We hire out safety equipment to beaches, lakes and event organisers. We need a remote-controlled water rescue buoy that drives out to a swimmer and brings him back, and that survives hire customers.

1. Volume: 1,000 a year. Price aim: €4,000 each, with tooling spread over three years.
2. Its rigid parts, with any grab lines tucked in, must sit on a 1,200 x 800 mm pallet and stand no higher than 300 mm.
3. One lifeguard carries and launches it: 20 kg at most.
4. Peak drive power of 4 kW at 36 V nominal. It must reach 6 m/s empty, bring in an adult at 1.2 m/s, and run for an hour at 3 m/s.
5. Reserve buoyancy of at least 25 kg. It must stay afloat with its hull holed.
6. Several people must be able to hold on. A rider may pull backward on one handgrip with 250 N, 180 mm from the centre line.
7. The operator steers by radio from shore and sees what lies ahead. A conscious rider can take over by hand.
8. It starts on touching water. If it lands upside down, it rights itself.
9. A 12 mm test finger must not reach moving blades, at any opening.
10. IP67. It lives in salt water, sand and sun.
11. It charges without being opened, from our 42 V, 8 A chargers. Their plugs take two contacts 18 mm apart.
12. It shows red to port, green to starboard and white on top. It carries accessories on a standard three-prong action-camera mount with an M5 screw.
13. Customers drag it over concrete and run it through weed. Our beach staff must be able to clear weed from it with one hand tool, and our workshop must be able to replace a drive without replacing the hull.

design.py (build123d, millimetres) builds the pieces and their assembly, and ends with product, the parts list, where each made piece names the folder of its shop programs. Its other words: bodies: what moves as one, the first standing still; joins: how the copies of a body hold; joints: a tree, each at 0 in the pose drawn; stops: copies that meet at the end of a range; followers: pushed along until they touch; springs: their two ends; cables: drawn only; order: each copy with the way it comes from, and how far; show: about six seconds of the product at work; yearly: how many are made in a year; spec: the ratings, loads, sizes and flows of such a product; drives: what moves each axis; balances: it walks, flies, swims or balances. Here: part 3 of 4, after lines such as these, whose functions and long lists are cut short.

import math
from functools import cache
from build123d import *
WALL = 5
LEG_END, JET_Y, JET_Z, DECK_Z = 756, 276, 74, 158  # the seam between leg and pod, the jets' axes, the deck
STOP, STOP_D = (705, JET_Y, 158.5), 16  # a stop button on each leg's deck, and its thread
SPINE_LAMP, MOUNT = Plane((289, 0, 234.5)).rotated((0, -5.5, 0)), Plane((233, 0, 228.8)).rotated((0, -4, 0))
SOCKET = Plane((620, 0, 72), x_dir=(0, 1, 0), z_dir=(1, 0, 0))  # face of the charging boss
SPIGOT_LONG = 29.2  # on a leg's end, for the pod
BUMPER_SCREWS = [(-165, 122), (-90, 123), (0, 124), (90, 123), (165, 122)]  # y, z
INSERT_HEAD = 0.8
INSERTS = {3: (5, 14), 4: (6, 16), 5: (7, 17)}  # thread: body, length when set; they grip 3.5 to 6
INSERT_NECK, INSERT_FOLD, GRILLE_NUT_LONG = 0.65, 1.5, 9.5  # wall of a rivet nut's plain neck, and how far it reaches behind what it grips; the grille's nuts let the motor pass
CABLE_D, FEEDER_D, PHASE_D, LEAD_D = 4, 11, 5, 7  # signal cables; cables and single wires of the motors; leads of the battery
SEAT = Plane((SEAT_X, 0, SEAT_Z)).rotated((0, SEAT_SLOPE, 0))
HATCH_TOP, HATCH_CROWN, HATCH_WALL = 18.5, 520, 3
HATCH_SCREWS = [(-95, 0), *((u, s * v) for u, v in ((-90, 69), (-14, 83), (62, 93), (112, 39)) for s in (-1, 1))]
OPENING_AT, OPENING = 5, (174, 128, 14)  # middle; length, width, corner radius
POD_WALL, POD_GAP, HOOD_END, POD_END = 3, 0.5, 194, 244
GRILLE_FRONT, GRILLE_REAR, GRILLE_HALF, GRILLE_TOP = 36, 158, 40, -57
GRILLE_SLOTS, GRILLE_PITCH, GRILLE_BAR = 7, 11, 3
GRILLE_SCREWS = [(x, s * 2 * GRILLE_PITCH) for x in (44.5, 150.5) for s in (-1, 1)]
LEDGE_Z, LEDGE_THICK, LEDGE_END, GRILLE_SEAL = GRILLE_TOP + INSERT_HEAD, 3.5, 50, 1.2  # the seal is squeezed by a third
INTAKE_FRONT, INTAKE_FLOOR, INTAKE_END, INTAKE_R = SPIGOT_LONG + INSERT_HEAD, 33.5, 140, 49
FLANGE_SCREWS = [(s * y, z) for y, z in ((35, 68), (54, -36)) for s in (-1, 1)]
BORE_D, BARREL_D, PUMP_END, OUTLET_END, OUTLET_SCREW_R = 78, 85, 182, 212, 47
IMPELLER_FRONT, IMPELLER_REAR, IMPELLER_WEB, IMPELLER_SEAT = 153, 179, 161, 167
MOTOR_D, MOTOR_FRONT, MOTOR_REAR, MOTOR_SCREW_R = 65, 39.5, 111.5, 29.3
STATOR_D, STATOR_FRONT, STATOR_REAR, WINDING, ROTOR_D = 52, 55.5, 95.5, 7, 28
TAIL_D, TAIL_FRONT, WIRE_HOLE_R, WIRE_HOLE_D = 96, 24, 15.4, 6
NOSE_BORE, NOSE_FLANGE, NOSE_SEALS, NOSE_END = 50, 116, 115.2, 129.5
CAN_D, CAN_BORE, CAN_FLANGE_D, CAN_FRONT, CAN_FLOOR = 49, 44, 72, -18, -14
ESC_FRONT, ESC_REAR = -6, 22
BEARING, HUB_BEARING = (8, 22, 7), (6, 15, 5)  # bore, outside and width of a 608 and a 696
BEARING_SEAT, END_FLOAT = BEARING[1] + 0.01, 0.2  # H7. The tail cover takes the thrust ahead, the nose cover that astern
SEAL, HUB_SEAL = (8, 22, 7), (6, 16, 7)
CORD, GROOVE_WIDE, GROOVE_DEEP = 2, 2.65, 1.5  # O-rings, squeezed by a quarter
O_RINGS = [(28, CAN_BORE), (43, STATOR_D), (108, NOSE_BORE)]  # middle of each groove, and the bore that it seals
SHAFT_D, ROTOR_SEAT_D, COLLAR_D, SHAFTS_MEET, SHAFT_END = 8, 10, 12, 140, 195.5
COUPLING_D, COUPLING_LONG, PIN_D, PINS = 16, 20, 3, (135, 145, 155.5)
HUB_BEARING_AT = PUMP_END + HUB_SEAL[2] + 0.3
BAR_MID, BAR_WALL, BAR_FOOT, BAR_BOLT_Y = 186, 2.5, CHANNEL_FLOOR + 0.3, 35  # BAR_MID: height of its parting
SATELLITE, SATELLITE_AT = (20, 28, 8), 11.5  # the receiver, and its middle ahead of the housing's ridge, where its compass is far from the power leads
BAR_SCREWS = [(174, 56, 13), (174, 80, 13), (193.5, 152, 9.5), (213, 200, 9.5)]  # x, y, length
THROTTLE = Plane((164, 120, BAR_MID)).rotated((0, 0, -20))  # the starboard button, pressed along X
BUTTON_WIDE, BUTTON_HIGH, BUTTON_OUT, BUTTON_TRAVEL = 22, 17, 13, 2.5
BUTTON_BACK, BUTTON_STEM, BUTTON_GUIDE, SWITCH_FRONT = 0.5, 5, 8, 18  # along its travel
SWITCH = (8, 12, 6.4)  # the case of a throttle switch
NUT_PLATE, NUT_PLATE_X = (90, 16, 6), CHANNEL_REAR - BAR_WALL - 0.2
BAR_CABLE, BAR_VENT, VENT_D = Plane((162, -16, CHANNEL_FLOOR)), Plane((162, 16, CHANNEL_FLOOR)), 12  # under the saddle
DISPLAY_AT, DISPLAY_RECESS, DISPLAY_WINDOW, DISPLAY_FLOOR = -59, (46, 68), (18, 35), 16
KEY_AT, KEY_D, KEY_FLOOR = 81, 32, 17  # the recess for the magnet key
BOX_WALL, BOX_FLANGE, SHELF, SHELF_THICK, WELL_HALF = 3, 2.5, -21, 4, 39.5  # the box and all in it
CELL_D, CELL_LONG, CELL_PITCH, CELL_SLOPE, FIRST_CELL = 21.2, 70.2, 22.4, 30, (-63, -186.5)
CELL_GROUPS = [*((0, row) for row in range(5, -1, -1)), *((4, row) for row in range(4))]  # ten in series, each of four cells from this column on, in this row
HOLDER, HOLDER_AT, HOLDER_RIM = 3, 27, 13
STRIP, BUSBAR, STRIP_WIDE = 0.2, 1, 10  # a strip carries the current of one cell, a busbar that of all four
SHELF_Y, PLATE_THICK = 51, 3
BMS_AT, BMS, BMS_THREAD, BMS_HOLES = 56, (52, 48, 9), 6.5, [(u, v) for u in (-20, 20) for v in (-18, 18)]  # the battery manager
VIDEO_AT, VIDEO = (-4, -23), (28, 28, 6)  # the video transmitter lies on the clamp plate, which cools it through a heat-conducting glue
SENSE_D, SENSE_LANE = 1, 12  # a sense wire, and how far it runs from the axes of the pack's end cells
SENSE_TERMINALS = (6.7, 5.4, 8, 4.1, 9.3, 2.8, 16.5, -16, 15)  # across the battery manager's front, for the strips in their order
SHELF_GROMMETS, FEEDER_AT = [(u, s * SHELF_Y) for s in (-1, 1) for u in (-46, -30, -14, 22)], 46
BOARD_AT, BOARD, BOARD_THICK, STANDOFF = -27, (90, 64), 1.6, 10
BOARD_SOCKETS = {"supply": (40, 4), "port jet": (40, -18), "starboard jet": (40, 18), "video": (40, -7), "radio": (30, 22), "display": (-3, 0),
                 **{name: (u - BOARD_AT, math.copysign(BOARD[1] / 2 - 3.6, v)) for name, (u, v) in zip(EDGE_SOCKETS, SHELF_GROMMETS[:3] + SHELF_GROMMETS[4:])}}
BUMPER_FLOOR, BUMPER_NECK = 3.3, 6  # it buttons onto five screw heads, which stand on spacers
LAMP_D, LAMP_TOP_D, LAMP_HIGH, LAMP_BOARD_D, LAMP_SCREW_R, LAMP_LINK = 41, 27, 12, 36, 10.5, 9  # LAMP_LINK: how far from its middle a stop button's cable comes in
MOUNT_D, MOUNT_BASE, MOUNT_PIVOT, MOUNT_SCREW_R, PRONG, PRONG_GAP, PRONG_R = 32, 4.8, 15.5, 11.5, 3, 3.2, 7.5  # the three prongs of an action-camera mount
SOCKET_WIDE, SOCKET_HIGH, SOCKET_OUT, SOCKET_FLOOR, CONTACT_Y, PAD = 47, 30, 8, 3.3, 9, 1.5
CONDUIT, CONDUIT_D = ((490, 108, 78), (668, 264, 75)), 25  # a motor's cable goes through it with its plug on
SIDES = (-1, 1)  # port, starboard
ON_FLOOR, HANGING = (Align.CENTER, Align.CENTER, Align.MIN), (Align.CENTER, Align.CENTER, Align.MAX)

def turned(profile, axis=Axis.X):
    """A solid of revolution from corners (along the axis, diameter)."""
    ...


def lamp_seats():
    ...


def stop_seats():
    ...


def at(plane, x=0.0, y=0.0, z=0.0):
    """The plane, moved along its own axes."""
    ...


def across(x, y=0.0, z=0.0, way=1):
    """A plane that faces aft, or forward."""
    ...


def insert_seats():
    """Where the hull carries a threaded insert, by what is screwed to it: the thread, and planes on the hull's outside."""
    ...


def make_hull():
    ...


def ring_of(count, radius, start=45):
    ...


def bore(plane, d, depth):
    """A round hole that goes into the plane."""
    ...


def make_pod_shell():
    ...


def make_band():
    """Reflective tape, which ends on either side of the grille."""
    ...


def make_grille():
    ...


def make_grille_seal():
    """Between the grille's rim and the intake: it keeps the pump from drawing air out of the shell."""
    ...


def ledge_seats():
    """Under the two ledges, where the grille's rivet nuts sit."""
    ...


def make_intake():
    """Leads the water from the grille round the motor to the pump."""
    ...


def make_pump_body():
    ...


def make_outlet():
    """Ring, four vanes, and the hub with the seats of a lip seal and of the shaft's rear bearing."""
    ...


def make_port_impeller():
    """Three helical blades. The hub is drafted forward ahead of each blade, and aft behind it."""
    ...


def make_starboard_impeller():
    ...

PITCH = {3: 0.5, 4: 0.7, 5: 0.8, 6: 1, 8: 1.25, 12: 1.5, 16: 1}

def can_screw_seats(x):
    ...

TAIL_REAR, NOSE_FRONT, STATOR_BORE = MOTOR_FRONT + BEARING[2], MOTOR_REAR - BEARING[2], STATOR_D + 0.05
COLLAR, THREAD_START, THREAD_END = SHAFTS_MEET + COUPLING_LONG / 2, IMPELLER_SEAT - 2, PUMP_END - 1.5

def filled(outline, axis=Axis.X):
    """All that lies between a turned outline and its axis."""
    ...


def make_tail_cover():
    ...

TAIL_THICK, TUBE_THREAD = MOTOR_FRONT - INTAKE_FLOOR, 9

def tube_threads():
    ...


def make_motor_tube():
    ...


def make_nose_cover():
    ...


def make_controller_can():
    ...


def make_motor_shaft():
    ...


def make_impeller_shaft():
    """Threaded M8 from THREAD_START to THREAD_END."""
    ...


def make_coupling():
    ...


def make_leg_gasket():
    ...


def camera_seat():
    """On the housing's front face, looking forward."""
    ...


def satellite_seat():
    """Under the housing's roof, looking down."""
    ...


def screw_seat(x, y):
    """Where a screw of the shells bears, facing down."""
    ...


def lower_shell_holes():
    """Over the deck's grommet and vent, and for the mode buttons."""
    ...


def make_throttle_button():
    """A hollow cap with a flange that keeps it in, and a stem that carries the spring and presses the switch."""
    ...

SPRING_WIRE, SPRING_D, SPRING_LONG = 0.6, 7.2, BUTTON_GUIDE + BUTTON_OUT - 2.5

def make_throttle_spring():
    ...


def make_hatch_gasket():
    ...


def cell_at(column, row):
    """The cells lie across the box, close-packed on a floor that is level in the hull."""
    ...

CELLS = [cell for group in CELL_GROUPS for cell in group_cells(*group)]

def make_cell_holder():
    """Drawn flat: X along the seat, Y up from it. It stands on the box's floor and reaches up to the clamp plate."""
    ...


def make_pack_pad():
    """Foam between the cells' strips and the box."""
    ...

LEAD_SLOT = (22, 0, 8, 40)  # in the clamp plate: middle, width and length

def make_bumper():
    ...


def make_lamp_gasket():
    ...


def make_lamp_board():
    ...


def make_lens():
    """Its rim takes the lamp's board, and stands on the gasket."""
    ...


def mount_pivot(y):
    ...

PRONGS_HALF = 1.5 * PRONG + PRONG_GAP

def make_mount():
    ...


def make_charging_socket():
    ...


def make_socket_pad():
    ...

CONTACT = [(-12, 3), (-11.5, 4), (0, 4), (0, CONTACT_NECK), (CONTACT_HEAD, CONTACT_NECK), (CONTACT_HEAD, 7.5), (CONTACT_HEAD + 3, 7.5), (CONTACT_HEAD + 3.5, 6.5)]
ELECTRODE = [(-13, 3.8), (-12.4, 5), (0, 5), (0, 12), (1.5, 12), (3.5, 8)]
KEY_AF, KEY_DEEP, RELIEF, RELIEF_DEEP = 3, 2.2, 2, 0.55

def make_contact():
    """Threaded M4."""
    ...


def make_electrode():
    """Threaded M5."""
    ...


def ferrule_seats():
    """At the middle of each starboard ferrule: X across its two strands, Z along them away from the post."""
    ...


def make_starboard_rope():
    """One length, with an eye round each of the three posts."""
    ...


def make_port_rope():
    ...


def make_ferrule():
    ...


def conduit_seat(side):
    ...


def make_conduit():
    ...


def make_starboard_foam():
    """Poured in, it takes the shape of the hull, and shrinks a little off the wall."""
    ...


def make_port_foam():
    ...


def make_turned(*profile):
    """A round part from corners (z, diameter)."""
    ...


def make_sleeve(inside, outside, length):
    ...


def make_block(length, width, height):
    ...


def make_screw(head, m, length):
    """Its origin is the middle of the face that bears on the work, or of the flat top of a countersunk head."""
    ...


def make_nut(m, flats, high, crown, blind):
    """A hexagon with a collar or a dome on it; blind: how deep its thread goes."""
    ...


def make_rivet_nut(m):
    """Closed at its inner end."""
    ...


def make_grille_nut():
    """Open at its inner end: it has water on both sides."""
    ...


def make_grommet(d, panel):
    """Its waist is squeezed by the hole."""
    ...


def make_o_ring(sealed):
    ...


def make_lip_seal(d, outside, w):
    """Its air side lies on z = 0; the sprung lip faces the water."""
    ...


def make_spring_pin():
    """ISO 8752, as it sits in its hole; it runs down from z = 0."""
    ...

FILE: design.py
def make_battery_manager():
    with BuildPart() as manager:
        add(make_block(*BMS))
        with Locations(*BMS_HOLES):
            Cylinder(1.5, BMS_THREAD, align=ON_FLOOR, mode=Mode.SUBTRACT)  # tapped M3
    return manager.part


def make_stator():
    """Laminations and end windings of a frameless motor, along the pod's X."""
    ends, gap = (STATOR_FRONT - WINDING, STATOR_REAR + WINDING), ROTOR_D + 1
    with BuildPart() as stator:
        add(turned([(ends[0], gap), (ends[0], 44), (ends[0] + 2, 47), (STATOR_FRONT, 47), (STATOR_FRONT, STATOR_D), (STATOR_REAR, STATOR_D), (STATOR_REAR, 47), (ends[1] - 2, 47), (ends[1], 44), (ends[1], gap)]))
    return stator.part


def make_cell():
    """Plus is at +z."""
    half = CELL_LONG / 2
    return make_turned((-half, 0), (-half, CELL_D - 1), (0.5 - half, CELL_D), (half - 1, CELL_D), (half - 0.5, CELL_D - 1), (half - 0.5, 10), (half, 9), (half, 0))


def make_strip(thick, *runs):
    """Welded to the cells' ends, from runs between the places of two cells."""
    with BuildPart() as strip:
        with BuildSketch():
            for a, b in runs:
                a, b = (Vector(cell_at(*end)) - Vector(FIRST_CELL) for end in (a, b))
                SlotCenterPoint((a + b) / 2, b, STRIP_WIDE)
        extrude(amount=thick / 2, both=True)
    return strip.part


def make_thumb_screw():
    """M5 x 21, with a long collar and a lobed knob."""
    with BuildPart() as screw:
        add(filled([(-21, 4), (-20.5, 5), (0, 5), (0, 11), (4, 11), (7, 8.5), (30, 8.5)], Axis.Z))
        with BuildSketch(Plane.XY.offset(28)):
            Circle(6.5)
            with PolarLocations(6.5, 4, 45):
                Circle(4)
        extrude(amount=9)
    return screw.part


def make_camera():
    """Its front lies on z = 0, the lens beyond."""
    with BuildPart() as camera:
        Box(19, 16, 12, align=HANGING)
        Cylinder(5.5, 0.4, align=ON_FLOOR)
    return camera.part


def make_switch_case():
    with BuildPart() as case:
        with Locations((SWITCH_FRONT + SWITCH[0] / 2, 0, 0)):
            Box(*SWITCH)
        add(bore(across(SWITCH_FRONT, way=-1), 3.6, 5), mode=Mode.SUBTRACT)
    return case.part


# ---------------------------------------------------------------- Where the pieces sit

SEATS = insert_seats()
PODS = [Location((LEG_END, s * JET_Y, JET_Z)) for s in SIDES]
THROTTLES = [Plane((THROTTLE.origin.X, s * THROTTLE.origin.Y, BAR_MID), x_dir=(THROTTLE.x_dir.X, s * THROTTLE.x_dir.Y, 0), z_dir=(0, 0, 1)) for s in SIDES]
MODE_SEATS = [seat for _, seat in lower_shell_holes()[2:]]
FERRULE_SEATS = [Plane((p.origin.X, s * p.origin.Y, p.origin.Z), x_dir=(p.x_dir.X, s * p.x_dir.Y, p.x_dir.Z), z_dir=(p.z_dir.X, s * p.z_dir.Y, p.z_dir.Z)) for s in SIDES for p in ferrule_seats()]
PLATE_TOP, BOARD_TOP = SHELF + PLATE_THICK, SHELF + STANDOFF + BOARD_THICK
FUSE_AT, RADIO_AT, SIDE_UNIT = (54, -30.8), (54, 30.8), (41, 12, 8)
VIDEO_SIDE = at(SEAT, VIDEO_AT[0], VIDEO_AT[1] - VIDEO[1] / 2, PLATE_TOP + VIDEO[2] / 2)  # where the transmitter's cables leave
JUNCTION = Plane((183, 0, BAR_FOOT + BAR_WALL))
ANTENNAS = [Plane(SEAT.from_local_coords((-25, s * (OPENING[1] / 2 - 0.7 - BOX_WALL), -5.5)), x_dir=SEAT.x_dir, z_dir=SEAT.z_dir * math.tan(math.radians(1)) - SEAT.y_dir * s) for s in SIDES]


def in_pods(*seats):
    return [pod * seat.location for pod in PODS for seat in seats]


def on_seats(group, lift=0.0):
    return [seat.offset(lift).location for seat in SEATS[group][1]]


def in_box(u, v, w):
    return at(SEAT, u, v, w).location


def in_pack(u, w, v, way=-1):
    """A place in the battery whose X and Y are the seat's X and Z; its Z points to port, or else to starboard."""
    return Plane(SEAT.from_local_coords((u, v, w)), x_dir=SEAT.x_dir, z_dir=SEAT.y_dir * way).location


def strip_place(n, thick, column=0, row=0):
    """Strip n joins the groups n - 1 and n; the strips alternate between the two sides."""
    return in_pack(*cell_at(column, row), (1 if n % 2 else -1) * (CELL_LONG + thick) / 2)


LINKS = [n for n in range(1, len(CELL_GROUPS)) if CELL_GROUPS[n][0] == CELL_GROUPS[n - 1][0]]
BRIDGE = next(n for n in range(1, len(CELL_GROUPS)) if n not in LINKS)
RIVET_NUTS = {m: [place for group, (size, _) in SEATS.items() if size == m for place in on_seats(group)] for m in INSERTS}
GRILLE_NUTS = in_pods(*ledge_seats())
BAR_SCREW_SEATS = {long: [screw_seat(x, s * y) for x, y, length in BAR_SCREWS if length == long for s in SIDES] for long in (13, 9.5)}


# ---------------------------------------------------------------- The product

GREY, DARK, ORANGE, STEEL = "#b4b5b7 plastic", "#3c3d40 plastic", "#f95a28 plastic", "stainless steel"
FORWARD, AFT, UP, DOWN, OFF_SEAT, PORT = [-1, 0, 0], [1, 0, 0], [0, 0, 1], [0, 0, -1], list(SEAT.z_dir), list(-SEAT.y_dir)
SIDE_NAMES = ("port", "starboard")


def made(folder, material, finish):
    return {"folder": folder, "material": material, "finish": finish}


def bought(name, material, finish, grams, **more):
    return {"bought": name, "material": material, "finish": finish, "grams": grams, **more}


def thread(male, m, start, end):
    return {"male": male, "d": m, "pitch": PITCH[m], "from": list(start), "to": list(end)}


def copies(name, first, last=None):
    return [f"{name}-{n}" for n in range(first, (last or first) + 1)]


def of_side(side, name, per=1):
    """The copies of a piece that belong to the port (0) or the starboard side (1)."""
    return copies(name, side * per + 1, (side + 1) * per)


def put(names, way, travel):
    return {"put": [names] if isinstance(names, str) else names, "from": [round(v, 5) for v in way], "travel": travel}


def first(*names):
    return {"put": list(names)}


def group(name, steps, way, travel):
    return [{"group": name, "steps": steps}, put(f"@{name}", way, travel)]


def facing(place):
    return Plane(place).z_dir


def each_on(name, places, travel, start=1):
    """A step for each copy, along its own axis."""
    return [put(f"{name}-{n}", facing(place), travel) for n, place in enumerate(places, start)]


MOTOR = "frameless brushless motor 52 x 40, 36 V, 2 kW peak, 200 rpm/V"
PEAK_TORQUE = 2.8
SWITCH_UNIT = "sealed plunger switch IP67, 3 mm travel, 12 V 0.1 A"
A4 = {"material": "stainless steel 316", "finish": STEEL}
BLACK_A4 = {**A4, "finish": "blackened steel"}
# Every machine screw has a locking patch. Those that go into aluminium have insulating paste under the head.
PIECES = {
    "Hull": made("hull", "LDPE", ORANGE),
    **{f"Rivet nut M{m}": bought(f"sealed rivet nut M{m}, closed end, grip 3.5 to 6, stainless A4", "stainless steel 316", STEEL, grams,
                                 threads=[thread(False, m, (0, 0, -WALL - INSERT_FOLD), (0, 0, 1 - INSERTS[m][1]))]) for m, grams in ((3, 1.6), (4, 2.3), (5, 3.3))},
    **{f"{side.title()} foam": bought("two-part polyurethane resin, poured; it rises to a rigid closed-cell fill of 40 g/l", "polyurethane resin", "#e6d9a8 plastic", 305) for side in SIDE_NAMES},
    "Conduit": bought("flexible conduit 25 mm, PVC", "PVC", "grey plastic", 36, flexible=True),
    "Deck grommet": bought("sealing grommet EPDM, 4 mm cable, 7 mm hole", "rubber EPDM", "black rubber", 0.4),
    "Pressure vent": bought("screw-in membrane vent M12 x 1.5 with its O-ring, IP68", "PA6", "black plastic", 2, threads=[thread(True, VENT_D, (0, 0, 0), (0, 0, -10))]),
    "Vent nut": bought("lock nut M12 x 1.5", "PA6", "black plastic", 0.7, threads=[thread(False, VENT_D, (0, 0, 0), (0, 0, 4))]),
    "Stop button": bought("latching stop button M16 x 1 with its O-ring, short body, normally closed, turned to release, IP67", "PA6", "#d8083c plastic", 16, threads=[thread(True, STOP_D, (0, 0, 0), (0, 0, -12))]),
    "Stop nut": bought("lock nut M16 x 1", "PA6", "black plastic", 1, threads=[thread(False, STOP_D, (0, 0, 0), (0, 0, 4))]),
    "Bumper": made("bumper", "TPU", "#2b2b2b rubber"),
    "Bumper screw": {"bought": "ISO7380 M4x16", "finish": STEEL},
    "Bumper spacer": bought("spacer 4.2 x 6 x 2.5, stainless A4", "stainless steel 316", STEEL, 0.3),
    "Lamp gasket": made("lamp_gasket", "silicone", "grey rubber"),
    "Lamp board": made("lamp_board", "FR4", "white plastic"),
    "Lamp screw": {"bought": "ISO7380 M3x12", "finish": STEEL},
    "Red lens": made("lens", "PC", "#8e0c1e plastic"),
    "Green lens": made("lens", "PC", "#17662a plastic"),
    "White lens": made("lens", "PC", "#d2d2d2 plastic"),
    "Accessory mount": made("mount", "PA6-GF30", "black plastic"),
    "Mount screw": {"bought": "ISO10642 M3x16", "finish": STEEL},
    "Thumb screw": bought("action-camera thumb screw M5 x 21", "PA6", "black plastic", 8, threads=[thread(True, 5, (0, 0, 0), (0, 0, -21))]),  # a steel screw in a plastic knob; it comes tight on an accessory's two prongs
    "Dome nut": {"bought": "DIN1587 M5", **BLACK_A4},
    "Charging socket": made("charging_socket", "ASA", GREY),
    "Socket pad": made("socket_pad", "silicone", "black rubber"),
    "Charging contact": {**made("contact", "stainless steel 316", STEEL), "threads": [thread(True, 4, (0, 0, -RELIEF), (0, 0, CONTACT[0][0]))]},
    "Water electrode": {**made("electrode", "stainless steel 316", STEEL), "threads": [thread(True, 5, (0, 0, -RELIEF), (0, 0, ELECTRODE[0][0]))]},
    **{f"{side.title()} rope": bought("braided polyester rope 7 mm", "PET", ORANGE, 36) for side in SIDE_NAMES},
    "Ferrule": bought("oval rope ferrule for 7 mm rope, coated", "aluminium 5052-H32", ORANGE, 2.5),

    "Pod shell": made("pod_shell", "ASA", GREY),
    "Reflective band": bought("retroreflective marine tape, 52 mm wide", "PVC", "white plastic", 7, flexible=True),
    "Grille": made("grille", "PA6-GF30", DARK),
    "Grille seal": made("grille_seal", "foam", "black rubber"),

    "Grille rivet nut": bought("rivet nut M4, open end, grip 2.5 to 4.5, stainless A4", "stainless steel 316", STEEL, 1.3, threads=[thread(False, 4, (0, 0, -LEDGE_THICK - INSERT_FOLD), (0, 0, -GRILLE_NUT_LONG))]),
    "Grille screw": {"bought": "ISO4762 M4x16", "finish": STEEL},
    "Leg gasket": made("leg_gasket", "silicone", "grey rubber"),
    "Intake": made("intake", "PA6-GF30", "black plastic"),
    "Pump body": made("pump_body", "PA6-GF30", "black plastic"),
    "Intake insert": {"bought": "INSERT M4x8", **A4},
    "Pump insert": {"bought": "INSERT M4x8", **A4},
    "Pump screw": {"bought": "ISO4762 M4x10", **BLACK_A4},
    "Outlet": made("outlet", "PA6-GF30", "#5a5b5e plastic"),
    "Outlet screw": {"bought": "ISO4762 M4x40", "finish": STEEL},
    "Hub seal": bought("rotary shaft seal 6 x 16 x 7, type A, FKM", "rubber FKM", "black rubber", 3),
    "Hub bearing": {"bought": "BEARING 696"},
    "Hub bearing inner ring": {"bought": "BEARING 696"},
    "Port impeller": made("port_impeller", "PA6-GF30", DARK),
    "Starboard impeller": made("starboard_impeller", "PA6-GF30", DARK),
    "Impeller washer": {"bought": "ISO7089 M8", "finish": STEEL},
    "Impeller nut": {"bought": "ISO7040 M8", "finish": STEEL},
    "Impeller shaft": {**made("impeller_shaft", "stainless steel 316", STEEL), "threads": [thread(True, 8, (THREAD_START, 0, 0), (THREAD_END, 0, 0))]},
    "Coupling": made("coupling", "stainless steel 316", STEEL),
    "Cross pin": bought("slotted spring pin ISO 8752 3 x 16, heavy duty, stainless", "stainless steel 304", STEEL, 0.5, flexible=True),
    "Motor shaft": made("motor_shaft", "stainless steel 316", STEEL),
    "Rotor": bought(MOTOR, "steel", "nickel", 160),
    "Stator": bought(MOTOR, "steel", "copper", 480),
    "Motor tube": {**made("motor_tube", "aluminium 6061-T6", "dark grey anodised aluminium"), "threads": [thread(False, 3, seat.origin, seat.offset(-TUBE_THREAD).origin) for seat in tube_threads()]},
    "Tail cover": {**made("tail_cover", "aluminium 6061-T6", "dark grey anodised aluminium"), "threads": [thread(False, 3, seat.origin, seat.offset(-TAIL_THICK).origin) for seat in can_screw_seats(INTAKE_FLOOR)]},
    "Nose cover": made("nose_cover", "aluminium 6061-T6", "dark grey anodised aluminium"),
    "Motor bearing": {"bought": "BEARING 608"},
    "Motor bearing inner ring": {"bought": "BEARING 608"},
    "Motor seal": bought("rotary shaft seal 8 x 22 x 7, type A, FKM", "rubber FKM", "black rubber", 5),
    **{f"{name} O-ring": {"bought": f"ORING {sealed - 2 * GROOVE_DEEP:g}x{CORD}"} for name, (_, sealed) in zip(("Can", "Tail", "Nose"), O_RINGS)},
    "Wire bush": bought("insulating bush 5 x 6 x 13, silicone rubber", "silicone", "grey rubber", 0.15),
    "Nose screw": {"bought": "ISO4762 M3x12", "finish": STEEL},
    "Controller can": made("controller_can", "aluminium 6061-T6", "dark grey anodised aluminium"),
    "Speed controller": bought("potted sensorless speed controller 44 V 70 A, reversing, with temperature cut-out", "aluminium", "black plastic", 105),
    "Can grommet": bought("sealing grommet EPDM, 11 mm cable, 14 mm hole", "rubber EPDM", "black rubber", 1),
    "Tail screw": {"bought": "ISO10642 M3x12", "finish": STEEL},
    "Can screw": {"bought": "ISO10642 M3x8", "finish": STEEL},
    "Motor bolt": {"bought": "ISO4762 M5x25", "finish": STEEL},

    "Lower bar shell": made("lower_shell", "PA6-GF30", GREY),
    "Upper bar shell": made("upper_shell", "PA6-GF30", GREY),
    "Saddle screw": {"bought": "TAPPING 2.9x13", "finish": STEEL},
    "Grip screw": {"bought": "TAPPING 2.9x9.5", "finish": STEEL},
    "Nut plate": {**made("nut_plate", "stainless steel 316", STEEL), "threads": [thread(False, 6, (s * BAR_BOLT_Y, 0, 0), (s * BAR_BOLT_Y, 0, NUT_PLATE[2])) for s in SIDES]},
    "Bolt sleeve": bought("spacer 6.4 x 12 x 4, stainless A4", "stainless steel 316", STEEL, 2.5),
    "Sealing washer": bought("sealing washer M6 x 18, stainless with bonded EPDM", "stainless steel 316", STEEL, 2.2),
    "Bar bolt": {"bought": "ISO4762 M6x16", "finish": STEEL},
    "Throttle button": made("throttle_button", "acetal (POM)", "#d8083c plastic"),
    "Throttle spring": made("throttle_spring", "stainless steel 304", STEEL),
    "Throttle switch": bought(SWITCH_UNIT, "PBT-GF30", "black plastic", 1.5),
    "Switch plunger": bought(SWITCH_UNIT, "acetal (POM)", "white plastic", 0.1),
    "Mode button": bought("membrane push button IP67, 12 mm hole, 12 V 0.1 A", "PA6", "#c01020 plastic", 4),
    "Camera window": made("camera_window", "PC", "#24262a plastic"),
    "Camera": bought("potted camera module 1080p, 5 V 1 W", "ABS", "black plastic", 9),
    "Satellite receiver": bought("potted satellite receiver with patch antenna and compass, IP68, 5 V 0.3 W", "FR4", "#c9b48a plastic", 16),
    "Junction block": bought("potted cable splitter, one to six, IP68", "PVC", "black plastic", 6),

    "Hatch gasket": made("hatch_gasket", "silicone", "grey rubber"),
    "Battery box": made("battery_box", "PC-ABS V0", "black plastic"),
    "Box insert": {"bought": "INSERT M4x8"},
    "Box grommet": bought("sealing grommet EPDM, 4 mm cable, 7 mm hole", "rubber EPDM", "black rubber", 0.4),
    "Motor connector": bought("potted panel connector with keyed plug, 16 mm hole, 2 x 60 A and 2 signal poles", "PA6", "black plastic", 22),
    "Box vent": bought("self-adhesive membrane vent 12 mm, IP68", "PET", "white plastic", 0.05),
    "Cell": bought("lithium-ion cell 21700, 3.6 V 5 Ah, 35 A", "steel", "#2f7fc1 plastic", 70),
    "Cell holder": made("cell_holder", "PC-ABS V0", "black plastic"),
    "Link strip": bought("nickel-plated copper cell connector, 0.2 mm", "copper", "nickel", 3.6),
    **{f"{name} strip": bought("nickel-plated copper busbar 10 x 1, coined thin at the welds", "copper", "nickel", grams) for name, grams in (("Bridge", 14.7), ("Minus", 8.7), ("Plus", 8.3))},
    "Pack pad": made("pack_pad", "foam", "grey rubber"),
    "Clamp plate": made("clamp_plate", "aluminium 5052-H32", "aluminium"),
    "Plate screw": {"bought": "ISO4762 M4x10", "finish": STEEL},
    "Standoff": {"bought": f"STANDOFF M3x{STANDOFF}"},
    "Control board": made("control_board", "FR4", "#1f6b3a plastic"),
    "Board screw": {"bought": "ISO7380 M3x8", "finish": STEEL},
    "Battery manager": bought("battery management and protection board 10S 36 V, 70 A and 140 A peak, with thermistor, solid-state main switch with enable input, standby output and charge port", "aluminium", "#b02020 paint", 60,
                              threads=[thread(False, 3, (u, v, 0), (u, v, BMS_THREAD)) for u, v in BMS_HOLES]),
    "Manager screw": {"bought": "ISO7380 M3x8", "finish": STEEL},
    "Main fuse": bought("bolt-down fuse 150 A 58 V, in an insulating sleeve", "PA6", "black plastic", 14),
    "Radio receiver": bought("radio control receiver 900 MHz, 5 V 0.3 W", "ABS", "black plastic", 7),
    "Antenna": bought("flexible printed antenna, self-adhesive", "PET", "black plastic", 0.6),
    "Hatch": made("hatch", "ASA", GREY),
    "Display window": made("display_window", "PC", "#35373a plastic"),
    "Display": bought("OLED display module 1.3 inch, 3.3 V 0.1 W", "FR4", "black plastic", 7),
    "Video transmitter": bought("video transmitter 5.8 GHz, 5 V 2 W", "aluminium", "aluminium", 10),
    "Reed switch": bought("potted reed switch, 48 V 0.5 A", "ABS", "black plastic", 1),  # the user's magnet key, touched to the recess over it, switches on and off
    "Hatch screw": {"bought": "ISO7380 M4x16", "finish": STEEL},
}


def impeller_of(side):
    return f"{SIDE_NAMES[side].title()} impeller-1"


def rotor_of(side):
    singles = ("Motor shaft", "Rotor", "Coupling", "Impeller shaft", "Impeller washer", "Impeller nut", "Hub bearing inner ring")
    return [*(f"{name}-{side + 1}" for name in singles), impeller_of(side), *of_side(side, "Cross pin", 3), *of_side(side, "Motor bearing inner ring", 2)]


def grille_nuts(side):
    return of_side(side, "Grille rivet nut", len(GRILLE_SCREWS))


def side_joins(side):
    one, many = lambda name: f"{name}-{side + 1}", lambda name, per: of_side(side, name, per)
    rope, foam = (f"{SIDE_NAMES[side].title()} {name}-1" for name in ("rope", "foam"))
    crimped = [*zip(grille_nuts(side), [one("Intake")] * 2 + [one("Pump body")] * 2), *((n, rope) for n in many("Ferrule", 3))]
    pressed = [*((n, one("Intake")) for n in many("Intake insert", 4)), *((n, one("Pump body")) for n in many("Pump insert", 4)),
               *((n, one("Motor shaft")) for n in many("Motor bearing inner ring", 2)), *((n, one("Nose cover")) for n in many("Motor seal", 2)),
               *((n, one("Tail cover")) for n in many("Wire bush", 3)), (one("Hub bearing"), one("Outlet")), (one("Hub seal"), one("Outlet")),
               (one("Hub bearing inner ring"), one("Impeller shaft")),  # only a push fit by hand (h6), so that the outlet draws off
               *zip(many("Cross pin", 3), (one("Motor shaft"), one("Impeller shaft"), one("Impeller shaft")))]
    glued = [(one("Stator"), one("Motor tube")), (one("Rotor"), one("Motor shaft")), (one("Speed controller"), one("Controller can")), (one("Reflective band"), one("Pod shell")),
             (one("Throttle switch"), "Lower bar shell-1"), (one("Mode button"), "Lower bar shell-1"), (one("Antenna"), "Battery box-1"), (one("Motor connector"), "Battery box-1"),
             (one("Grille seal"), one("Grille")), (one("Conduit"), foam)]
    return [*([*pair, "press"] for pair in pressed), *([*pair, "glue"] for pair in glued), *([*pair, "crimp"] for pair in crimped), [rope, "Hull-1", "linked"]]


def strip_name(n):
    return {0: "Minus strip-1", BRIDGE: "Bridge strip-1", len(CELL_GROUPS): "Plus strip-1"}.get(n) or f"Link strip-{LINKS.index(n) + 1}"


JOINS = [*([name, "Hull-1", "crimp"] for m, places in RIVET_NUTS.items() for name in copies(f"Rivet nut M{m}", 1, len(places))),
         *(["Bumper-1", name, "snap"] for name in copies("Bumper screw", 1, len(BUMPER_SCREWS))),
         *([f"{colour} lens-1", f"Lamp board-{n}", "glue"] for n, colour in enumerate(("Red", "Green", "White"), 1)),  # with a sealant, which is cut to reach the lamp's screws
         *side_joins(0), *side_joins(1), *([f"{name}-1", "Upper bar shell-1", "glue"] for name in ("Camera window", "Camera", "Satellite receiver")), ["Junction block-1", "Lower bar shell-1", "glue"],
         *([name, "Battery box-1", "press"] for name in copies("Box insert", 1, 4)), *([name, "Clamp plate-1", "press"] for name in copies("Standoff", 1, 4)),
         *([f"Cell-{n + 1}", holder, "glue"] for n in range(len(CELLS)) for holder in copies("Cell holder", 1, 2)),
         *([strip_name(n // 4 + end), f"Cell-{n + 1}", "weld"] for n in range(len(CELLS)) for end in (0, 1)), ["Pack pad-1", strip_name(4), "glue"], ["Pack pad-2", strip_name(3), "glue"],
         *([f"{name}-1", "Clamp plate-1", "glue"] for name in ("Main fuse", "Radio receiver", "Video transmitter")), ["Box vent-1", "Battery box-1", "glue"],
         *([f"{name}-1", "Hatch-1", "glue"] for name in ("Display window", "Display", "Reed switch"))]


def jet_steps(side):
    one, many, name = lambda n: f"{n}-{side + 1}", lambda n, per: of_side(side, n, per), SIDE_NAMES[side]
    bearings, pins, nuts = list(zip(many("Motor bearing", 2), many("Motor bearing inner ring", 2))), many("Cross pin", 3), grille_nuts(side)
    motor = [first(one("Motor tube")), put(one("Stator"), FORWARD, 70),
             *group(f"{name} nose", [first(one("Nose cover")), put(one("Nose O-ring"), FORWARD, 10), *(put(seal, AFT, 18) for seal in many("Motor seal", 2))], AFT, 12),
             put(many("Nose screw", 4), AFT, 20), *group(f"{name} rotor", [first(one("Motor shaft")), put(one("Rotor"), FORWARD, 60), put(list(bearings[0]), FORWARD, 10), put(list(bearings[1]), AFT, 40)], FORWARD, 105),
             *group(f"{name} tail", [first(one("Tail cover")), put(one("Can O-ring"), FORWARD, 10), put(one("Tail O-ring"), AFT, 10), put(many("Wire bush", 3), AFT, 16)], FORWARD, 12), put(many("Tail screw", 4), FORWARD, 25),
             *group(f"{name} controller", [first(one("Controller can")), put(one("Can grommet"), FORWARD, 10), put(one("Speed controller"), AFT, 45)], FORWARD, 14), put(many("Can screw", 4), FORWARD, 70),
             put(one("Coupling"), AFT, 15), put(pins[0], UP, 20), put(one("Impeller shaft"), AFT, 15), put(pins[1], UP, 20), put(pins[2], UP, 20)]
    return [put(one("Leg gasket"), AFT, 10), *group(f"{name} intake", [first(one("Intake")), put(many("Intake insert", 4), AFT, 12), put(nuts[:2], DOWN, 15)], AFT, 15),
            *group(f"{name} motor", motor, AFT, 165), put(many("Motor bolt", 4), AFT, 125),
            *group(f"{name} pump", [first(one("Pump body")), put(many("Pump insert", 4), AFT, 12), put(nuts[2:], DOWN, 15)], AFT, 65), put(many("Pump screw", 4), AFT, 55),
            put(impeller_of(side), AFT, 48), put(one("Impeller washer"), AFT, 32), put(one("Impeller nut"), AFT, 32),
            *group(f"{name} outlet", [first(one("Outlet")), put([one("Hub bearing"), one("Hub bearing inner ring")], FORWARD, 18), put(one("Hub seal"), FORWARD, 12)], AFT, 20),
            put(one("Pod shell"), AFT, 235), put(many("Outlet screw", 4), AFT, 75), *group(f"{name} grille", [first(one("Grille")), put(one("Grille seal"), UP, 5)], DOWN, 15),
            put(many("Grille screw", 4), DOWN, 25), {"put": [one("Reflective band")], "in_place": "wound"}]


def button_steps(side):
    switch = [f"Throttle switch-{side + 1}", f"Switch plunger-{side + 1}"]
    return [put(f"Mode button-{side + 1}", MODE_SEATS[side].z_dir, 15), put(switch, UP, 15),
            *group(f"{SIDE_NAMES[side]} button", [first(f"Throttle button-{side + 1}"), put(f"Throttle spring-{side + 1}", THROTTLES[side].x_dir, 28)], UP, 15)]


def strip_steps():
    return [put([strip_name(n) for n in range(odd, len(CELL_GROUPS) + 1, 2)], SEAT.y_dir * (1 if odd else -1), 10) for odd in (0, 1)]


UNDER_SEAT, STARBOARD = list(-SEAT.z_dir), list(SEAT.y_dir)
HANDLEBAR = [first("Lower bar shell-1"), *button_steps(0), *button_steps(1), put("Junction block-1", UP, 25), put("Nut plate-1", UP, 20),
             *group("upper shell", [first("Upper bar shell-1"), put("Camera window-1", camera_seat().z_dir, 10), {"put": ["Camera-1"], "path": [list(camera_seat().z_dir * -4), [0, 0, -50]]},
                                    put("Satellite receiver-1", satellite_seat().z_dir, 50)], UP, 45),
             put(copies("Saddle screw", 1, 4) + copies("Grip screw", 1, 4), DOWN, 32)]
PACK = [first("Cell holder-1"), put(copies("Cell", 1, len(CELLS)), STARBOARD, 15), put("Cell holder-2", STARBOARD, 15), *strip_steps(), put("Pack pad-1", PORT, 10), put("Pack pad-2", STARBOARD, 10)]
TRAY = [first("Clamp plate-1"), put(copies("Standoff", 1, 4), UNDER_SEAT, 14), put(["Battery manager-1", "Main fuse-1", "Radio receiver-1", "Video transmitter-1"], OFF_SEAT, 15),
        put(copies("Manager screw", 1, 4), UNDER_SEAT, 12), put("Control board-1", OFF_SEAT, 10), put(copies("Board screw", 1, 4), OFF_SEAT, 12)]
BATTERY = [first("Battery box-1"), put(copies("Box insert", 1, 4) + copies("Box grommet", 1, len(SHELF_GROMMETS)) + copies("Motor connector", 1, 2) + ["Box vent-1"], OFF_SEAT, 50), *group("pack", PACK, OFF_SEAT, 215),
           *group("tray", TRAY, OFF_SEAT, 30), put(copies("Plate screw", 1, 4), OFF_SEAT, 35), *({"put": [f"Antenna-{n}"], "path": [list(seat.z_dir * 3), list(SEAT.z_dir * 20)]} for n, seat in enumerate(ANTENNAS, 1))]
LID = [first("Hatch-1"), put("Display window-1", OFF_SEAT, 20), put(["Display-1", "Reed switch-1"], UNDER_SEAT, 20)]
ORDER = [first("Hull-1"), *(step for m, places in RIVET_NUTS.items() for step in each_on(f"Rivet nut M{m}", places, 16)), put(["Deck grommet-1", "Pressure vent-1"], UP, 70),
         {"put": ["Vent nut-1"], "path": [[0, 0, -20], [240, 0, 0], [0, 0, 130]]}, put(copies("Stop button", 1, 2), UP, 45),
         {"put": copies("Stop nut", 1, 2), "path": [[0, 0, -76], [130, 0, 0]]},  # out through the end of the leg
         {"put": copies("Conduit", 1, 2), "in_place": "threaded"},
         {"put": ["Port foam-1", "Starboard foam-1"], "in_place": "poured"},  # each behind inflated dams, which are taken out again
         *jet_steps(0), *jet_steps(1),
         *(step for n, (seat, colour) in enumerate(zip(lamp_seats(), ("Red", "Green", "White")))
           for step in (put(names, seat.z_dir, 15) for names in (f"Lamp gasket-{n + 1}", f"Lamp board-{n + 1}", of_side(n, "Lamp screw", 2), f"{colour} lens-1"))),
         *each_on("Water electrode", on_seats("electrodes"), 15), put("Charging socket-1", AFT, 12), put("Socket pad-1", AFT, 12), put(copies("Charging contact", 1, 2), AFT, 20),
         put("Accessory mount-1", MOUNT.z_dir, 10), put(copies("Mount screw", 1, 2), MOUNT.z_dir, 32), put("Thumb screw-1", STARBOARD, 25), put("Dome nut-1", PORT, 10),
         *each_on("Bumper spacer", on_seats("bumper"), 6), *each_on("Bumper screw", on_seats("bumper"), 20),
         put("Bumper-1", FORWARD, 130),  # it is bent, and buttoned on from the middle outward
         *group("handlebar", HANDLEBAR, UP, 70), *(put(copies(name, 1, 2), AFT, 250) for name in ("Bolt sleeve", "Sealing washer", "Bar bolt")),
         put("Hatch gasket-1", OFF_SEAT, 25), *group("battery", BATTERY, OFF_SEAT, 240), put("Hatch gasket-2", OFF_SEAT, 25), *group("hatch", LID, OFF_SEAT, 25), put(copies("Hatch screw", 1, len(HATCH_SCREWS)), OFF_SEAT, 30),
         {"put": ["Port rope-1", "Starboard rope-1"], "in_place": "threaded"}, {"put": copies("Ferrule", 1, 6), "in_place": "opened"}]  # a ferrule is an open band, closed by crimping; its seam is left off


def cable(d, colour, *stations):
    """Each station is a plane, a point in it and the cable's heading there, both along the plane's axes."""
    heading = lambda plane, way: (plane.from_local_coords(way) - plane.origin).normalized()
    return {"d": d, "finish": f"{colour} rubber", "through": [["hull", [round(v, 2) for v in plane.from_local_coords(point)], [round(v, 3) for v in heading(plane, way)]] for plane, point, way in stations]}


WORLD, X, Y, Z = Plane.XY, Vector(1, 0, 0), Vector(0, 1, 0), Vector(0, 0, 1)
BMS_TOP, SOCKET_W = PLATE_TOP + BMS[2], BOARD_TOP + 2.5  # where wires end on the battery manager, and in the control board's side sockets


def into_box(u, s):
    """Up through a grommet of the shelf."""
    return [(SEAT, (u, s * SHELF_Y, SHELF - 22), Z), (SEAT, (u, s * SHELF_Y, SHELF + 1.5), Z)]


def to_board(u, s):
    return [*into_box(u, s), (SEAT, (u, s * (SHELF_Y - 13), SOCKET_W), -s * Y), (SEAT, (u, s * (BOARD[1] / 2 - 1.2), SOCKET_W), -s * Y)]


def socket_top(name):
    u, v = BOARD_SOCKETS[name]
    return BOARD_AT + u, v, BOARD_TOP + 6


def arch(d, colour, start, end, top):
    """A wire between two terminals in the box that both face the hatch."""
    (u0, v0, _), (u1, v1, _) = start, end
    return cable(d, colour, (SEAT, start, Z), (SEAT, ((u0 + u1) / 2, (v0 + v1) / 2, top), Vector(u1 - u0, v1 - v0, 0)), (SEAT, end, -Z))


def side_cables(side):
    s, pod, throttle = SIDES[side], Plane(PODS[side]), THROTTLES[side]
    conduit, electrode, contact = conduit_seat(s), SEATS["electrodes"][1][side], SEATS["socket"][1][side]
    lamp_u, _, electrode_u, charge_u = (u for u, _ in SHELF_GROMMETS[:4])
    return [
        cable(FEEDER_D, "black", (SEAT, (FEEDER_AT, s * SHELF_Y, SHELF - 20), -Z), (WORLD, (451, s * 74, 84), (0.5, s * 0.75, -0.42)), (conduit, (0, 0, 0), Z), (conduit, (0, 0, math.dist(*CONDUIT)), Z),
              (pod, (CAN_FRONT - 20, 0, 0), X), (pod, (ESC_FRONT, 0, 0), X)),
        *(cable(PHASE_D, colour, (pod, (ESC_REAR, y, z), X), (pod, (STATOR_FRONT - WINDING, y, z), X)) for colour, (y, z) in zip(("red", "yellow", "blue"), ring_of(3, WIRE_HOLE_R, 90))),
        *(arch(PHASE_D, colour, (FEEDER_AT + du, s * SHELF_Y, SHELF + 2), (FEEDER_AT + 10 + 2 * du, s * 20, BMS_TOP), 3) for colour, du in (("black", -0.5), ("red", 5))),
        arch(2, "white", (FEEDER_AT - 5, s * SHELF_Y, SHELF + 2), socket_top(f"{SIDE_NAMES[side]} jet"), 7),
        cable(CABLE_D, "black", (lamp_seats()[side], (0, 0, INSERT_HEAD), -Z), (lamp_seats()[side], (0, 0, -12), -Z), (WORLD, (366, s * 250, 126), -s * Y), (WORLD, (346, s * 85, 126), -s * Y), *to_board(lamp_u, s)),
        cable(CABLE_D, "red", (stop_seats()[side], (0, 0, -20), -Z), (WORLD, (672, s * JET_Y, 122), -X), (WORLD, (400, s * (JET_Y + LAMP_LINK), 126), -X),
              (lamp_seats()[side], (0, s * LAMP_LINK, -12), Z), (lamp_seats()[side], (0, s * LAMP_LINK, INSERT_HEAD), Z)),
        cable(CABLE_D, "green", (electrode, (0, 0, -INSERTS[5][1]), -Z), (WORLD, (275, s * 58, 66), X), (WORLD, (350, s * 57, 86), (1, 0, 1)), *to_board(electrode_u, s)),
        cable(CABLE_D, ("black", "red")[side], (contact, (0, 0, -INSERTS[4][1]), -Z), (WORLD, (490, s * 50, 66), (-1, s * 0.15, 0)), (WORLD, (425, s * 51, 76), (-1, 0, 0.5)), *into_box(charge_u, s),
              (SEAT, (charge_u + 6, s * 34, 4), (6, -s * 16, 0)), (SEAT, (charge_u + 12, s * 18, BMS_TOP), -Z)),
        cable(2, "black", (throttle, (SWITCH_FRONT + 4, -s * SWITCH[1] / 2, 0), -s * Y), (WORLD, (183.5, s * 80, 183), -s * Y), (WORLD, (183.5, s * 50, 179), -s * Y), (JUNCTION, (2, s * 12, 5), -s * Y)),
        cable(2, "black", (MODE_SEATS[side], (0, 0, -10), -Z), (WORLD, (186.5, s * 88, 179), -s * Y), (WORLD, (182, s * 52, 176), -s * Y), (JUNCTION, (-2, s * 12, 2.5), -s * Y))]


def pack_lead(colour, cell, v, end):
    u, w = cell_at(*cell)
    return cable(LEAD_D, colour, (SEAT, (u, -CELL_LONG / 2, w), Y), (SEAT, (u, HOLDER - HOLDER_AT - 1, w), Y), (SEAT, (LEAD_SLOT[0], v, SHELF - 2), Z), (SEAT, (LEAD_SLOT[0], v, PLATE_TOP + 6), Z),
                 (SEAT, ((LEAD_SLOT[0] + end[0]) / 2, (v + end[1]) / 2, 2), (end[0] - LEAD_SLOT[0], end[1] - v, 0)), (SEAT, end, -Z))


def sense_wire(n, terminal):
    """From the edge of strip n up the nearer end of the pack, through a holder, under the clamp plate and up its slot to the battery manager."""
    s, row = 1 if n % 2 else -1, (CELL_GROUPS[n - 1][1] + CELL_GROUPS[n][1]) / 2
    out, column, top_row, way = (-1, 0, 5, (0, 6)) if n <= BRIDGE else (1, 7, 3, (5, 4))
    (u, w), (_, top), (way_u, way_w) = cell_at(column, row), cell_at(column, top_row), cell_at(*way)
    strip = (CELL_LONG - SENSE_D) / 2 + (BUSBAR if n == BRIDGE else STRIP)
    lane_u, lane_v = u + out * SENSE_LANE, s * (strip - row)
    holder = (SEAT, (way_u + 2, s * HOLDER_AT, way_w + 7 - row), -s * Y)
    over_cells = [holder, (SEAT, (cell_at(2, 0)[0], terminal, SHELF - 5), X)] if n <= BRIDGE else [(SEAT, (u, lane_v, top + SENSE_LANE), -X), holder]
    return cable(SENSE_D, "white", (SEAT, (u + out * STRIP_WIDE / 2, s * strip, w), out * X), (SEAT, (lane_u, lane_v, w + 8), Z), (SEAT, (lane_u, lane_v, top), Z), *over_cells,
                 (SEAT, (LEAD_SLOT[0], terminal, SHELF), Z - out * X / 2), (SEAT, (BMS_AT - BMS[0] / 2, terminal, BMS_TOP - 3), X))


def from_hatch(start, way, end):
    return cable(3, "grey", (SEAT, start, way), (SEAT, end, -Z))


# Electrics
#   36 V (30 to 42 V), 140 A peak: 40 cells, 10S4P, 720 Wh. Minus and plus strip, main fuse 150 A, battery manager, whose solid-state switch is the stop: the reed switch and the two stop buttons open it.
#   Nine sense wires, one from each strip between two groups, let the battery manager watch and balance every group.
#   36 V, 0.5 A: the battery manager's standby output, which the reed switch cuts too, feeds the control board. By a third core the processor closes the main switch once the electrodes are wet.
#   That core runs through both stop buttons, by way of the side lamps' cables and boards. After a stop, the processor waits for the magnet key.
#   Each motor (60 A peak): speed controller, from the battery manager through the motor connector and an 11 mm cable of two 6 mm2 cores and a signal pair; three phase wires. No brake or encoder.
#   42 V, 8 A: charger, on the two contacts, which the battery manager keeps dead until it finds a charger.
#   5 V, 2 A: converter on the control board. Three lamps (low-side switch). Behind a switch that is off in standby: radio receiver, video transmitter and, through the handlebar's cable, camera and satellite receiver.
#   3.3 V, 0.3 A: regulator on the control board. Processor, attitude sensor, display; inputs for the water electrodes, and for the throttle and mode buttons through the handlebar's cable.
# Leads end on the closed ends of the rivet nuts of contacts and electrodes by soldered tags. Those to the hatch and under the box have service loops, which are left off
CABLES = [
    *side_cables(0), *side_cables(1),
    cable(CABLE_D, "black", (SPINE_LAMP, (0, 0, INSERT_HEAD), -Z), (SPINE_LAMP, (0, 0, -10), -Z), (WORLD, (296, -50, 165), (0.1, -0.4, -1)), (WORLD, (335, -55, 122), X), *to_board(SHELF_GROMMETS[1][0], -1)),
    cable(CABLE_D, "black", (JUNCTION, (3, -6, 8), Z), (WORLD, (174, -11, 197), (-24, -10, 0)), (BAR_CABLE, (0, 0, 12), -Z), (BAR_CABLE, (0, 0, -10), -Z), (WORLD, (205, 10, 128), (1, 0.6, 0)),
          (WORLD, (325, 56, 116), X), *to_board(SHELF_GROMMETS[1][0], 1)),
    cable(2.5, "black", (camera_seat(), (0, 0, -BAR_WALL - 12), -Z), (JUNCTION, (0, 5, 8), -Z)),
    pack_lead("black", (4, 4), -2, (48, -4, BMS_TOP)), pack_lead("red", (5, 4), -10, (FUSE_AT[0] - 16, FUSE_AT[1], PLATE_TOP + SIDE_UNIT[2])),
    arch(LEAD_D, "red", (FUSE_AT[0] + 17, FUSE_AT[1], PLATE_TOP + SIDE_UNIT[2]), (76, -5, BMS_TOP), 3),
    cable(3, "white", (SEAT, (cell_at(5, 3)[0] - 3, 12, cell_at(5, 3)[1] + CELL_D / 2), Z), (SEAT, (LEAD_SLOT[0], 12, SHELF - 4), Z), (SEAT, (LEAD_SLOT[0], 12, PLATE_TOP + 8), Z), (SEAT, (32, 10, -1), X), (SEAT, (42, 8, BMS_TOP), -Z)),
    arch(2.5, "red", (36, 2, BMS_TOP), socket_top("supply"), 3.5),
    *(arch(1.4, colour, (RADIO_AT[0] - 16, RADIO_AT[1] + dv, PLATE_TOP + SIDE_UNIT[2]), Vector(socket_top("radio")) + Y * dv, 9) for colour, dv in (("black", -2), ("red", 0), ("white", 2))),
    from_hatch((DISPLAY_AT + 17, 0, DISPLAY_FLOOR - HATCH_WALL - 2), X, socket_top("display")),
    cable(3, "grey", (satellite_seat(), (6, -9, SATELLITE[2]), Z), (JUNCTION, (4, 9, 8), -Z)),
    cable(3, "grey", (VIDEO_SIDE, (7, 0, 0), -Y), (VIDEO_SIDE, (7, -11, 11), Z), (VIDEO_SIDE, (9, 6, 25), (0.4, 1, 0)), (SEAT, socket_top("video"), -Z)),
    from_hatch((KEY_AT - 5, 4, KEY_FLOOR - HATCH_WALL - 2), -X, (66, 4, BMS_TOP)),
    cable(1.2, "black", (VIDEO_SIDE, (0, 0, 0), -Y), (ANTENNAS[0], (20, 0, 0.6), -Z)),
    cable(1.2, "black", (SEAT, (RADIO_AT[0] - SIDE_UNIT[0] / 2, RADIO_AT[1] + 3, PLATE_TOP + 4), -X), (SEAT, (10, 42, -12), (-1, 0.5, 0.2)), (ANTENNAS[1], (20, 0, 0.6), -Z)),
    *(sense_wire(n, terminal) for n, terminal in enumerate(SENSE_TERMINALS, 1))]

product = {
    "name": "Water rescue robot", "yearly": 1000, "pieces": PIECES,
    "balances": True,  # it floats; on land it rocks back by less than a degree, onto its keel and the pods' skids
    "bodies": {"hull": [], **{f"{name} rotor": rotor_of(side) for side, name in enumerate(SIDE_NAMES)},
               **{f"{name} {part}": [f"{piece}-{side + 1}"] for side, name in enumerate(SIDE_NAMES) for part, piece in (("button", "Throttle button"), ("plunger", "Switch plunger"))}},
    "joins": JOINS,
    "joints": [*({"name": f"{name} jet", "type": "hinge", "on": "hull", "moves": f"{name} rotor", "at": [LEG_END + IMPELLER_WEB, s * JET_Y, JET_Z], "axis": AFT} for s, name in zip(SIDES, SIDE_NAMES)),
               *({"name": f"{name} {joint}", "type": "slide", "on": "hull", "moves": f"{name} {part}", "at": list(at(seat, x).origin), "axis": list(seat.x_dir), "range": [0, BUTTON_TRAVEL]}
                 for seat, name in zip(THROTTLES, SIDE_NAMES) for joint, part, x in (("throttle", "button", 0), ("switch", "plunger", SWITCH_FRONT)))],
    "followers": [{"joint": f"{name} switch", "between": [f"Switch plunger-{side + 1}", f"Throttle button-{side + 1}"], "toward": -1} for side, name in enumerate(SIDE_NAMES)],
    "stops": [{"joint": f"{name} throttle", "at": end, "between": [f"Throttle button-{side + 1}", "Lower bar shell-1"]} for side, name in enumerate(SIDE_NAMES) for end in (0, BUTTON_TRAVEL)],
    "springs": [{"copy": f"Throttle spring-{side + 1}", "from": ["hull", list(at(seat, BUTTON_GUIDE).origin)], "to": [f"{name} button", list(at(seat, BUTTON_GUIDE - SPRING_LONG).origin)]}
                for side, (seat, name) in enumerate(zip(THROTTLES, SIDE_NAMES))],
    "drives": [{"joint": f"{name} jet", "by": [f"Stator-{side + 1}", f"Rotor-{side + 1}"], "rated": 1.6, "peak": PEAK_TORQUE, "speed": 42000} for side, name in enumerate(SIDE_NAMES)],
    "cables": CABLES, "order": ORDER,
    "show": [{"light": True, "seconds": 0.6}, {"move": {"port throttle": BUTTON_TRAVEL, "starboard throttle": BUTTON_TRAVEL}, "seconds": 0.5},
             {"move": {"port jet": -1080, "starboard jet": 1080}, "seconds": 2, "steady": True}, {"move": {"port throttle": 0}, "seconds": 0.4}, {"move": {"starboard jet": 1800}, "seconds": 1.3, "steady": True},
             {"move": {"starboard throttle": 0}, "seconds": 0.4}, {"move": {"port jet": -360, "starboard jet": 1080}, "seconds": 1.3, "steady": True}],
    "spec": {"size": [1000, None, 250], "grams": 16750, "volts": 36, "watts": 4000, "ip": 67,
             "loads": [*({"joint": f"{name} jet", "newton_metres": PEAK_TORQUE} for name in SIDE_NAMES), {"on": "Upper bar shell-1", "newtons": 250, "way": AFT, "at": [200, 180, 190]}],
             "flows": [{"of": "water", "bar": 0.5, "in": [LEG_END + STATOR_REAR, s * JET_Y, JET_Z + GRILLE_TOP - 4], "out": [LEG_END + POD_END - 4, s * JET_Y, JET_Z], "bore": 7} for s in SIDES]},
}

if __name__ == "__main__":
    rope, foam = make_starboard_rope(), make_starboard_foam()
    pod_shell, band, grille, intake, pump_body, outlet = make_pod_shell(), make_band(), make_grille(), make_intake(), make_pump_body(), make_outlet()
    tail_cover, motor_tube, nose_cover, can, stator = make_tail_cover(), make_motor_tube(), make_nose_cover(), make_controller_can(), make_stator()
    motor_shaft, impeller_shaft, coupling, leg_gasket = make_motor_shaft(), make_impeller_shaft(), make_coupling(), make_leg_gasket()
    button, spring, switch_case = make_throttle_button(), make_throttle_spring(), make_switch_case()
    hatch_gasket, holder, pad, cell = make_hatch_gasket(), make_cell_holder(), make_pack_pad(), make_cell()
    lamp_gasket, lamp_board, lens, contact, electrode = make_lamp_gasket(), make_lamp_board(), make_lens(), make_contact(), make_electrode()
    ferrule, conduit, grille_seal = make_ferrule(), make_conduit(), make_grille_seal()
    link = make_strip(STRIP, *(((0, row), (3, row)) for row in (0, 1)), *(((column, 0), (column, 1)) for column in range(4)))
    rivet_nut = {m: make_rivet_nut(m) for m in INSERTS}
    button_screw, insert, pin = make_screw("button", 4, 16), make_turned((0, 4), (0, 5), (-8, 5), (-8, 4)), make_spring_pin()
    assembly = Compound(children=[
        Location() * make_hull(),  # Hull-1
        *[place * rivet_nut[3] for place in RIVET_NUTS[3]],  # Rivet nut M3
        *[place * rivet_nut[4] for place in RIVET_NUTS[4]],  # Rivet nut M4
        *[place * rivet_nut[5] for place in RIVET_NUTS[5]],  # Rivet nut M5
        Location() * make_port_foam(),  # Port foam-1
        Location() * foam,  # Starboard foam-1
        *[conduit_seat(s).location * conduit for s in SIDES],  # Conduit
        BAR_CABLE.location * make_grommet(CABLE_D, WALL),  # Deck grommet-1
        BAR_VENT.location * make_turned((-10, 0), (-10, VENT_D - 1), (-9.5, VENT_D), (0, VENT_D), (0, 17), (4, 17), (5, 15), (5, 0)),  # Pressure vent-1
        BAR_VENT.offset(-WALL - 4).location * make_nut(VENT_D, 17, 4, [(0, 16), (4, 16)], 4),  # Vent nut-1
        *[seat.location * make_turned((-20, 0), (-20, STOP_D - 1), (-12, STOP_D - 1), (-12, STOP_D), (0, STOP_D), (0, 24), (2, 24), (2, 15), (8, 15), (8, 26), (14, 24), (17, 14), (18, 0)) for seat in stop_seats()],  # Stop button
        *[seat.offset(-WALL - 4).location * make_nut(STOP_D, 22, 4, [(0, 21), (4, 21)], 4) for seat in stop_seats()],  # Stop nut
        Location() * make_bumper(),  # Bumper-1
        *[place * button_screw for place in on_seats("bumper", BUMPER_FLOOR)],  # Bumper screw
        *[place * make_sleeve(4.2, BUMPER_NECK, BUMPER_FLOOR - INSERT_HEAD) for place in on_seats("bumper", INSERT_HEAD)],  # Bumper spacer
        *[seat.location * lamp_gasket for seat in lamp_seats()],  # Lamp gasket
        *[seat.offset(INSERT_HEAD).location * lamp_board for seat in lamp_seats()],  # Lamp board

        *[place * make_screw("button", 3, 12) for place in on_seats("lamps", INSERT_HEAD + BOARD_THICK)],  # Lamp screw
        lamp_seats()[0].offset(INSERT_HEAD).location * lens,  # Red lens-1
        lamp_seats()[1].offset(INSERT_HEAD).location * lens,  # Green lens-1
        lamp_seats()[2].offset(INSERT_HEAD).location * lens,  # White lens-1
        MOUNT.location * make_mount(),  # Accessory mount-1
        *[place * make_screw("countersunk", 3, 16) for place in on_seats("mount", MOUNT_BASE)],  # Mount screw
        MOUNT.location * mount_pivot(PRONGS_HALF + 0.08).location * make_thumb_screw(),  # Thumb screw-1
        MOUNT.location * mount_pivot(-PRONGS_HALF - 0.08).location * make_nut(5, 8, 4, [(4, 7.6), (6.2, 7.6), (8, 6.6), (9.4, 4), (10, 0.6)], 6),  # Dome nut-1
        SOCKET.location * make_charging_socket(),  # Charging socket-1
        SOCKET.offset(SOCKET_FLOOR).location * make_socket_pad(),  # Socket pad-1
        *[place * contact for place in on_seats("socket", INSERT_HEAD)],  # Charging contact
        *[place * electrode for place in on_seats("electrodes", INSERT_HEAD)],  # Water electrode
        Location() * make_port_rope(),  # Port rope-1
        Location() * rope,  # Starboard rope-1
        *[seat.location * ferrule for seat in FERRULE_SEATS],  # Ferrule

        *[place * pod_shell for place in PODS],  # Pod shell
        *[place * band for place in PODS],  # Reflective band
        *[place * grille for place in PODS],  # Grille
        *[place * grille_seal for place in in_pods(Plane.XY.offset(GRILLE_TOP))],  # Grille seal
        *[place * make_grille_nut() for place in GRILLE_NUTS],  # Grille rivet nut
        *[place * make_screw("cap", 4, 16) for place in in_pods(*(seat.offset(INSERT_HEAD + GRILLE_BAR) for seat in ledge_seats()))],  # Grille screw
        *[place * leg_gasket for place in in_pods(across(SPIGOT_LONG))],  # Leg gasket
        *[place * intake for place in PODS],  # Intake
        *[place * pump_body for place in PODS],  # Pump body
        *[place * insert for place in in_pods(*(across(INTAKE_END, *spot) for spot in FLANGE_SCREWS))],  # Intake insert
        *[place * insert for place in in_pods(*(across(PUMP_END, *spot) for spot in ring_of(4, OUTLET_SCREW_R)))],  # Pump insert
        *[place * make_screw("cap", 4, 10) for place in in_pods(*(across(INTAKE_END + POD_WALL, *spot) for spot in FLANGE_SCREWS))],  # Pump screw
        *[place * outlet for place in PODS],  # Outlet
        *[place * make_screw("cap", 4, 40) for place in in_pods(*(across(OUTLET_END, *spot) for spot in ring_of(4, OUTLET_SCREW_R)))],  # Outlet screw
        *[place * make_lip_seal(*HUB_SEAL) for place in in_pods(across(HUB_BEARING_AT, way=-1))],  # Hub seal
        *[place * make_sleeve(9.3, HUB_BEARING[1], HUB_BEARING[2]) for place in in_pods(across(HUB_BEARING_AT))],  # Hub bearing
        *[place * make_sleeve(HUB_BEARING[0], 8.9, HUB_BEARING[2]) for place in in_pods(across(HUB_BEARING_AT))],  # Hub bearing inner ring
        PODS[0] * make_port_impeller(),  # Port impeller-1
        PODS[1] * make_starboard_impeller(),  # Starboard impeller-1
        *[place * make_sleeve(8.4, 16, 1.6) for place in in_pods(across(IMPELLER_SEAT))],  # Impeller washer
        *[place * make_nut(8, 13, 6.8, [(6.8, 12.2), (9.2, 10.4)], 9.2) for place in in_pods(across(IMPELLER_SEAT + 1.6))],  # Impeller nut
        *[place * impeller_shaft for place in PODS],  # Impeller shaft
        *[place * coupling for place in PODS],  # Coupling
        *[place * pin for place in in_pods(*(Plane((x, 0, COUPLING_D / 2)) for x in PINS))],  # Cross pin
        *[place * motor_shaft for place in PODS],  # Motor shaft
        *[place * make_sleeve(ROTOR_SEAT_D + 0.04, ROTOR_D, STATOR_REAR - STATOR_FRONT) for place in in_pods(across(STATOR_FRONT))],  # Rotor
        *[place * stator for place in PODS],  # Stator
        *[place * motor_tube for place in PODS],  # Motor tube
        *[place * tail_cover for place in PODS],  # Tail cover
        *[place * nose_cover for place in PODS],  # Nose cover
        *[place * make_sleeve(12.9, BEARING[1], BEARING[2]) for place in in_pods(across(MOTOR_FRONT), across(NOSE_FRONT - END_FLOAT))],  # Motor bearing
        *[place * make_sleeve(BEARING[0], 12.5, BEARING[2]) for place in in_pods(across(MOTOR_FRONT), across(NOSE_FRONT - END_FLOAT))],  # Motor bearing inner ring
        *[place * make_lip_seal(*SEAL) for place in in_pods(across(NOSE_SEALS), across(NOSE_SEALS + SEAL[2]))],  # Motor seal
        *[place * make_o_ring(CAN_BORE) for place in in_pods(across(O_RINGS[0][0]))],  # Can O-ring
        *[place * make_o_ring(STATOR_D) for place in in_pods(across(O_RINGS[1][0]))],  # Tail O-ring
        *[place * make_o_ring(NOSE_BORE) for place in in_pods(across(O_RINGS[2][0]))],  # Nose O-ring
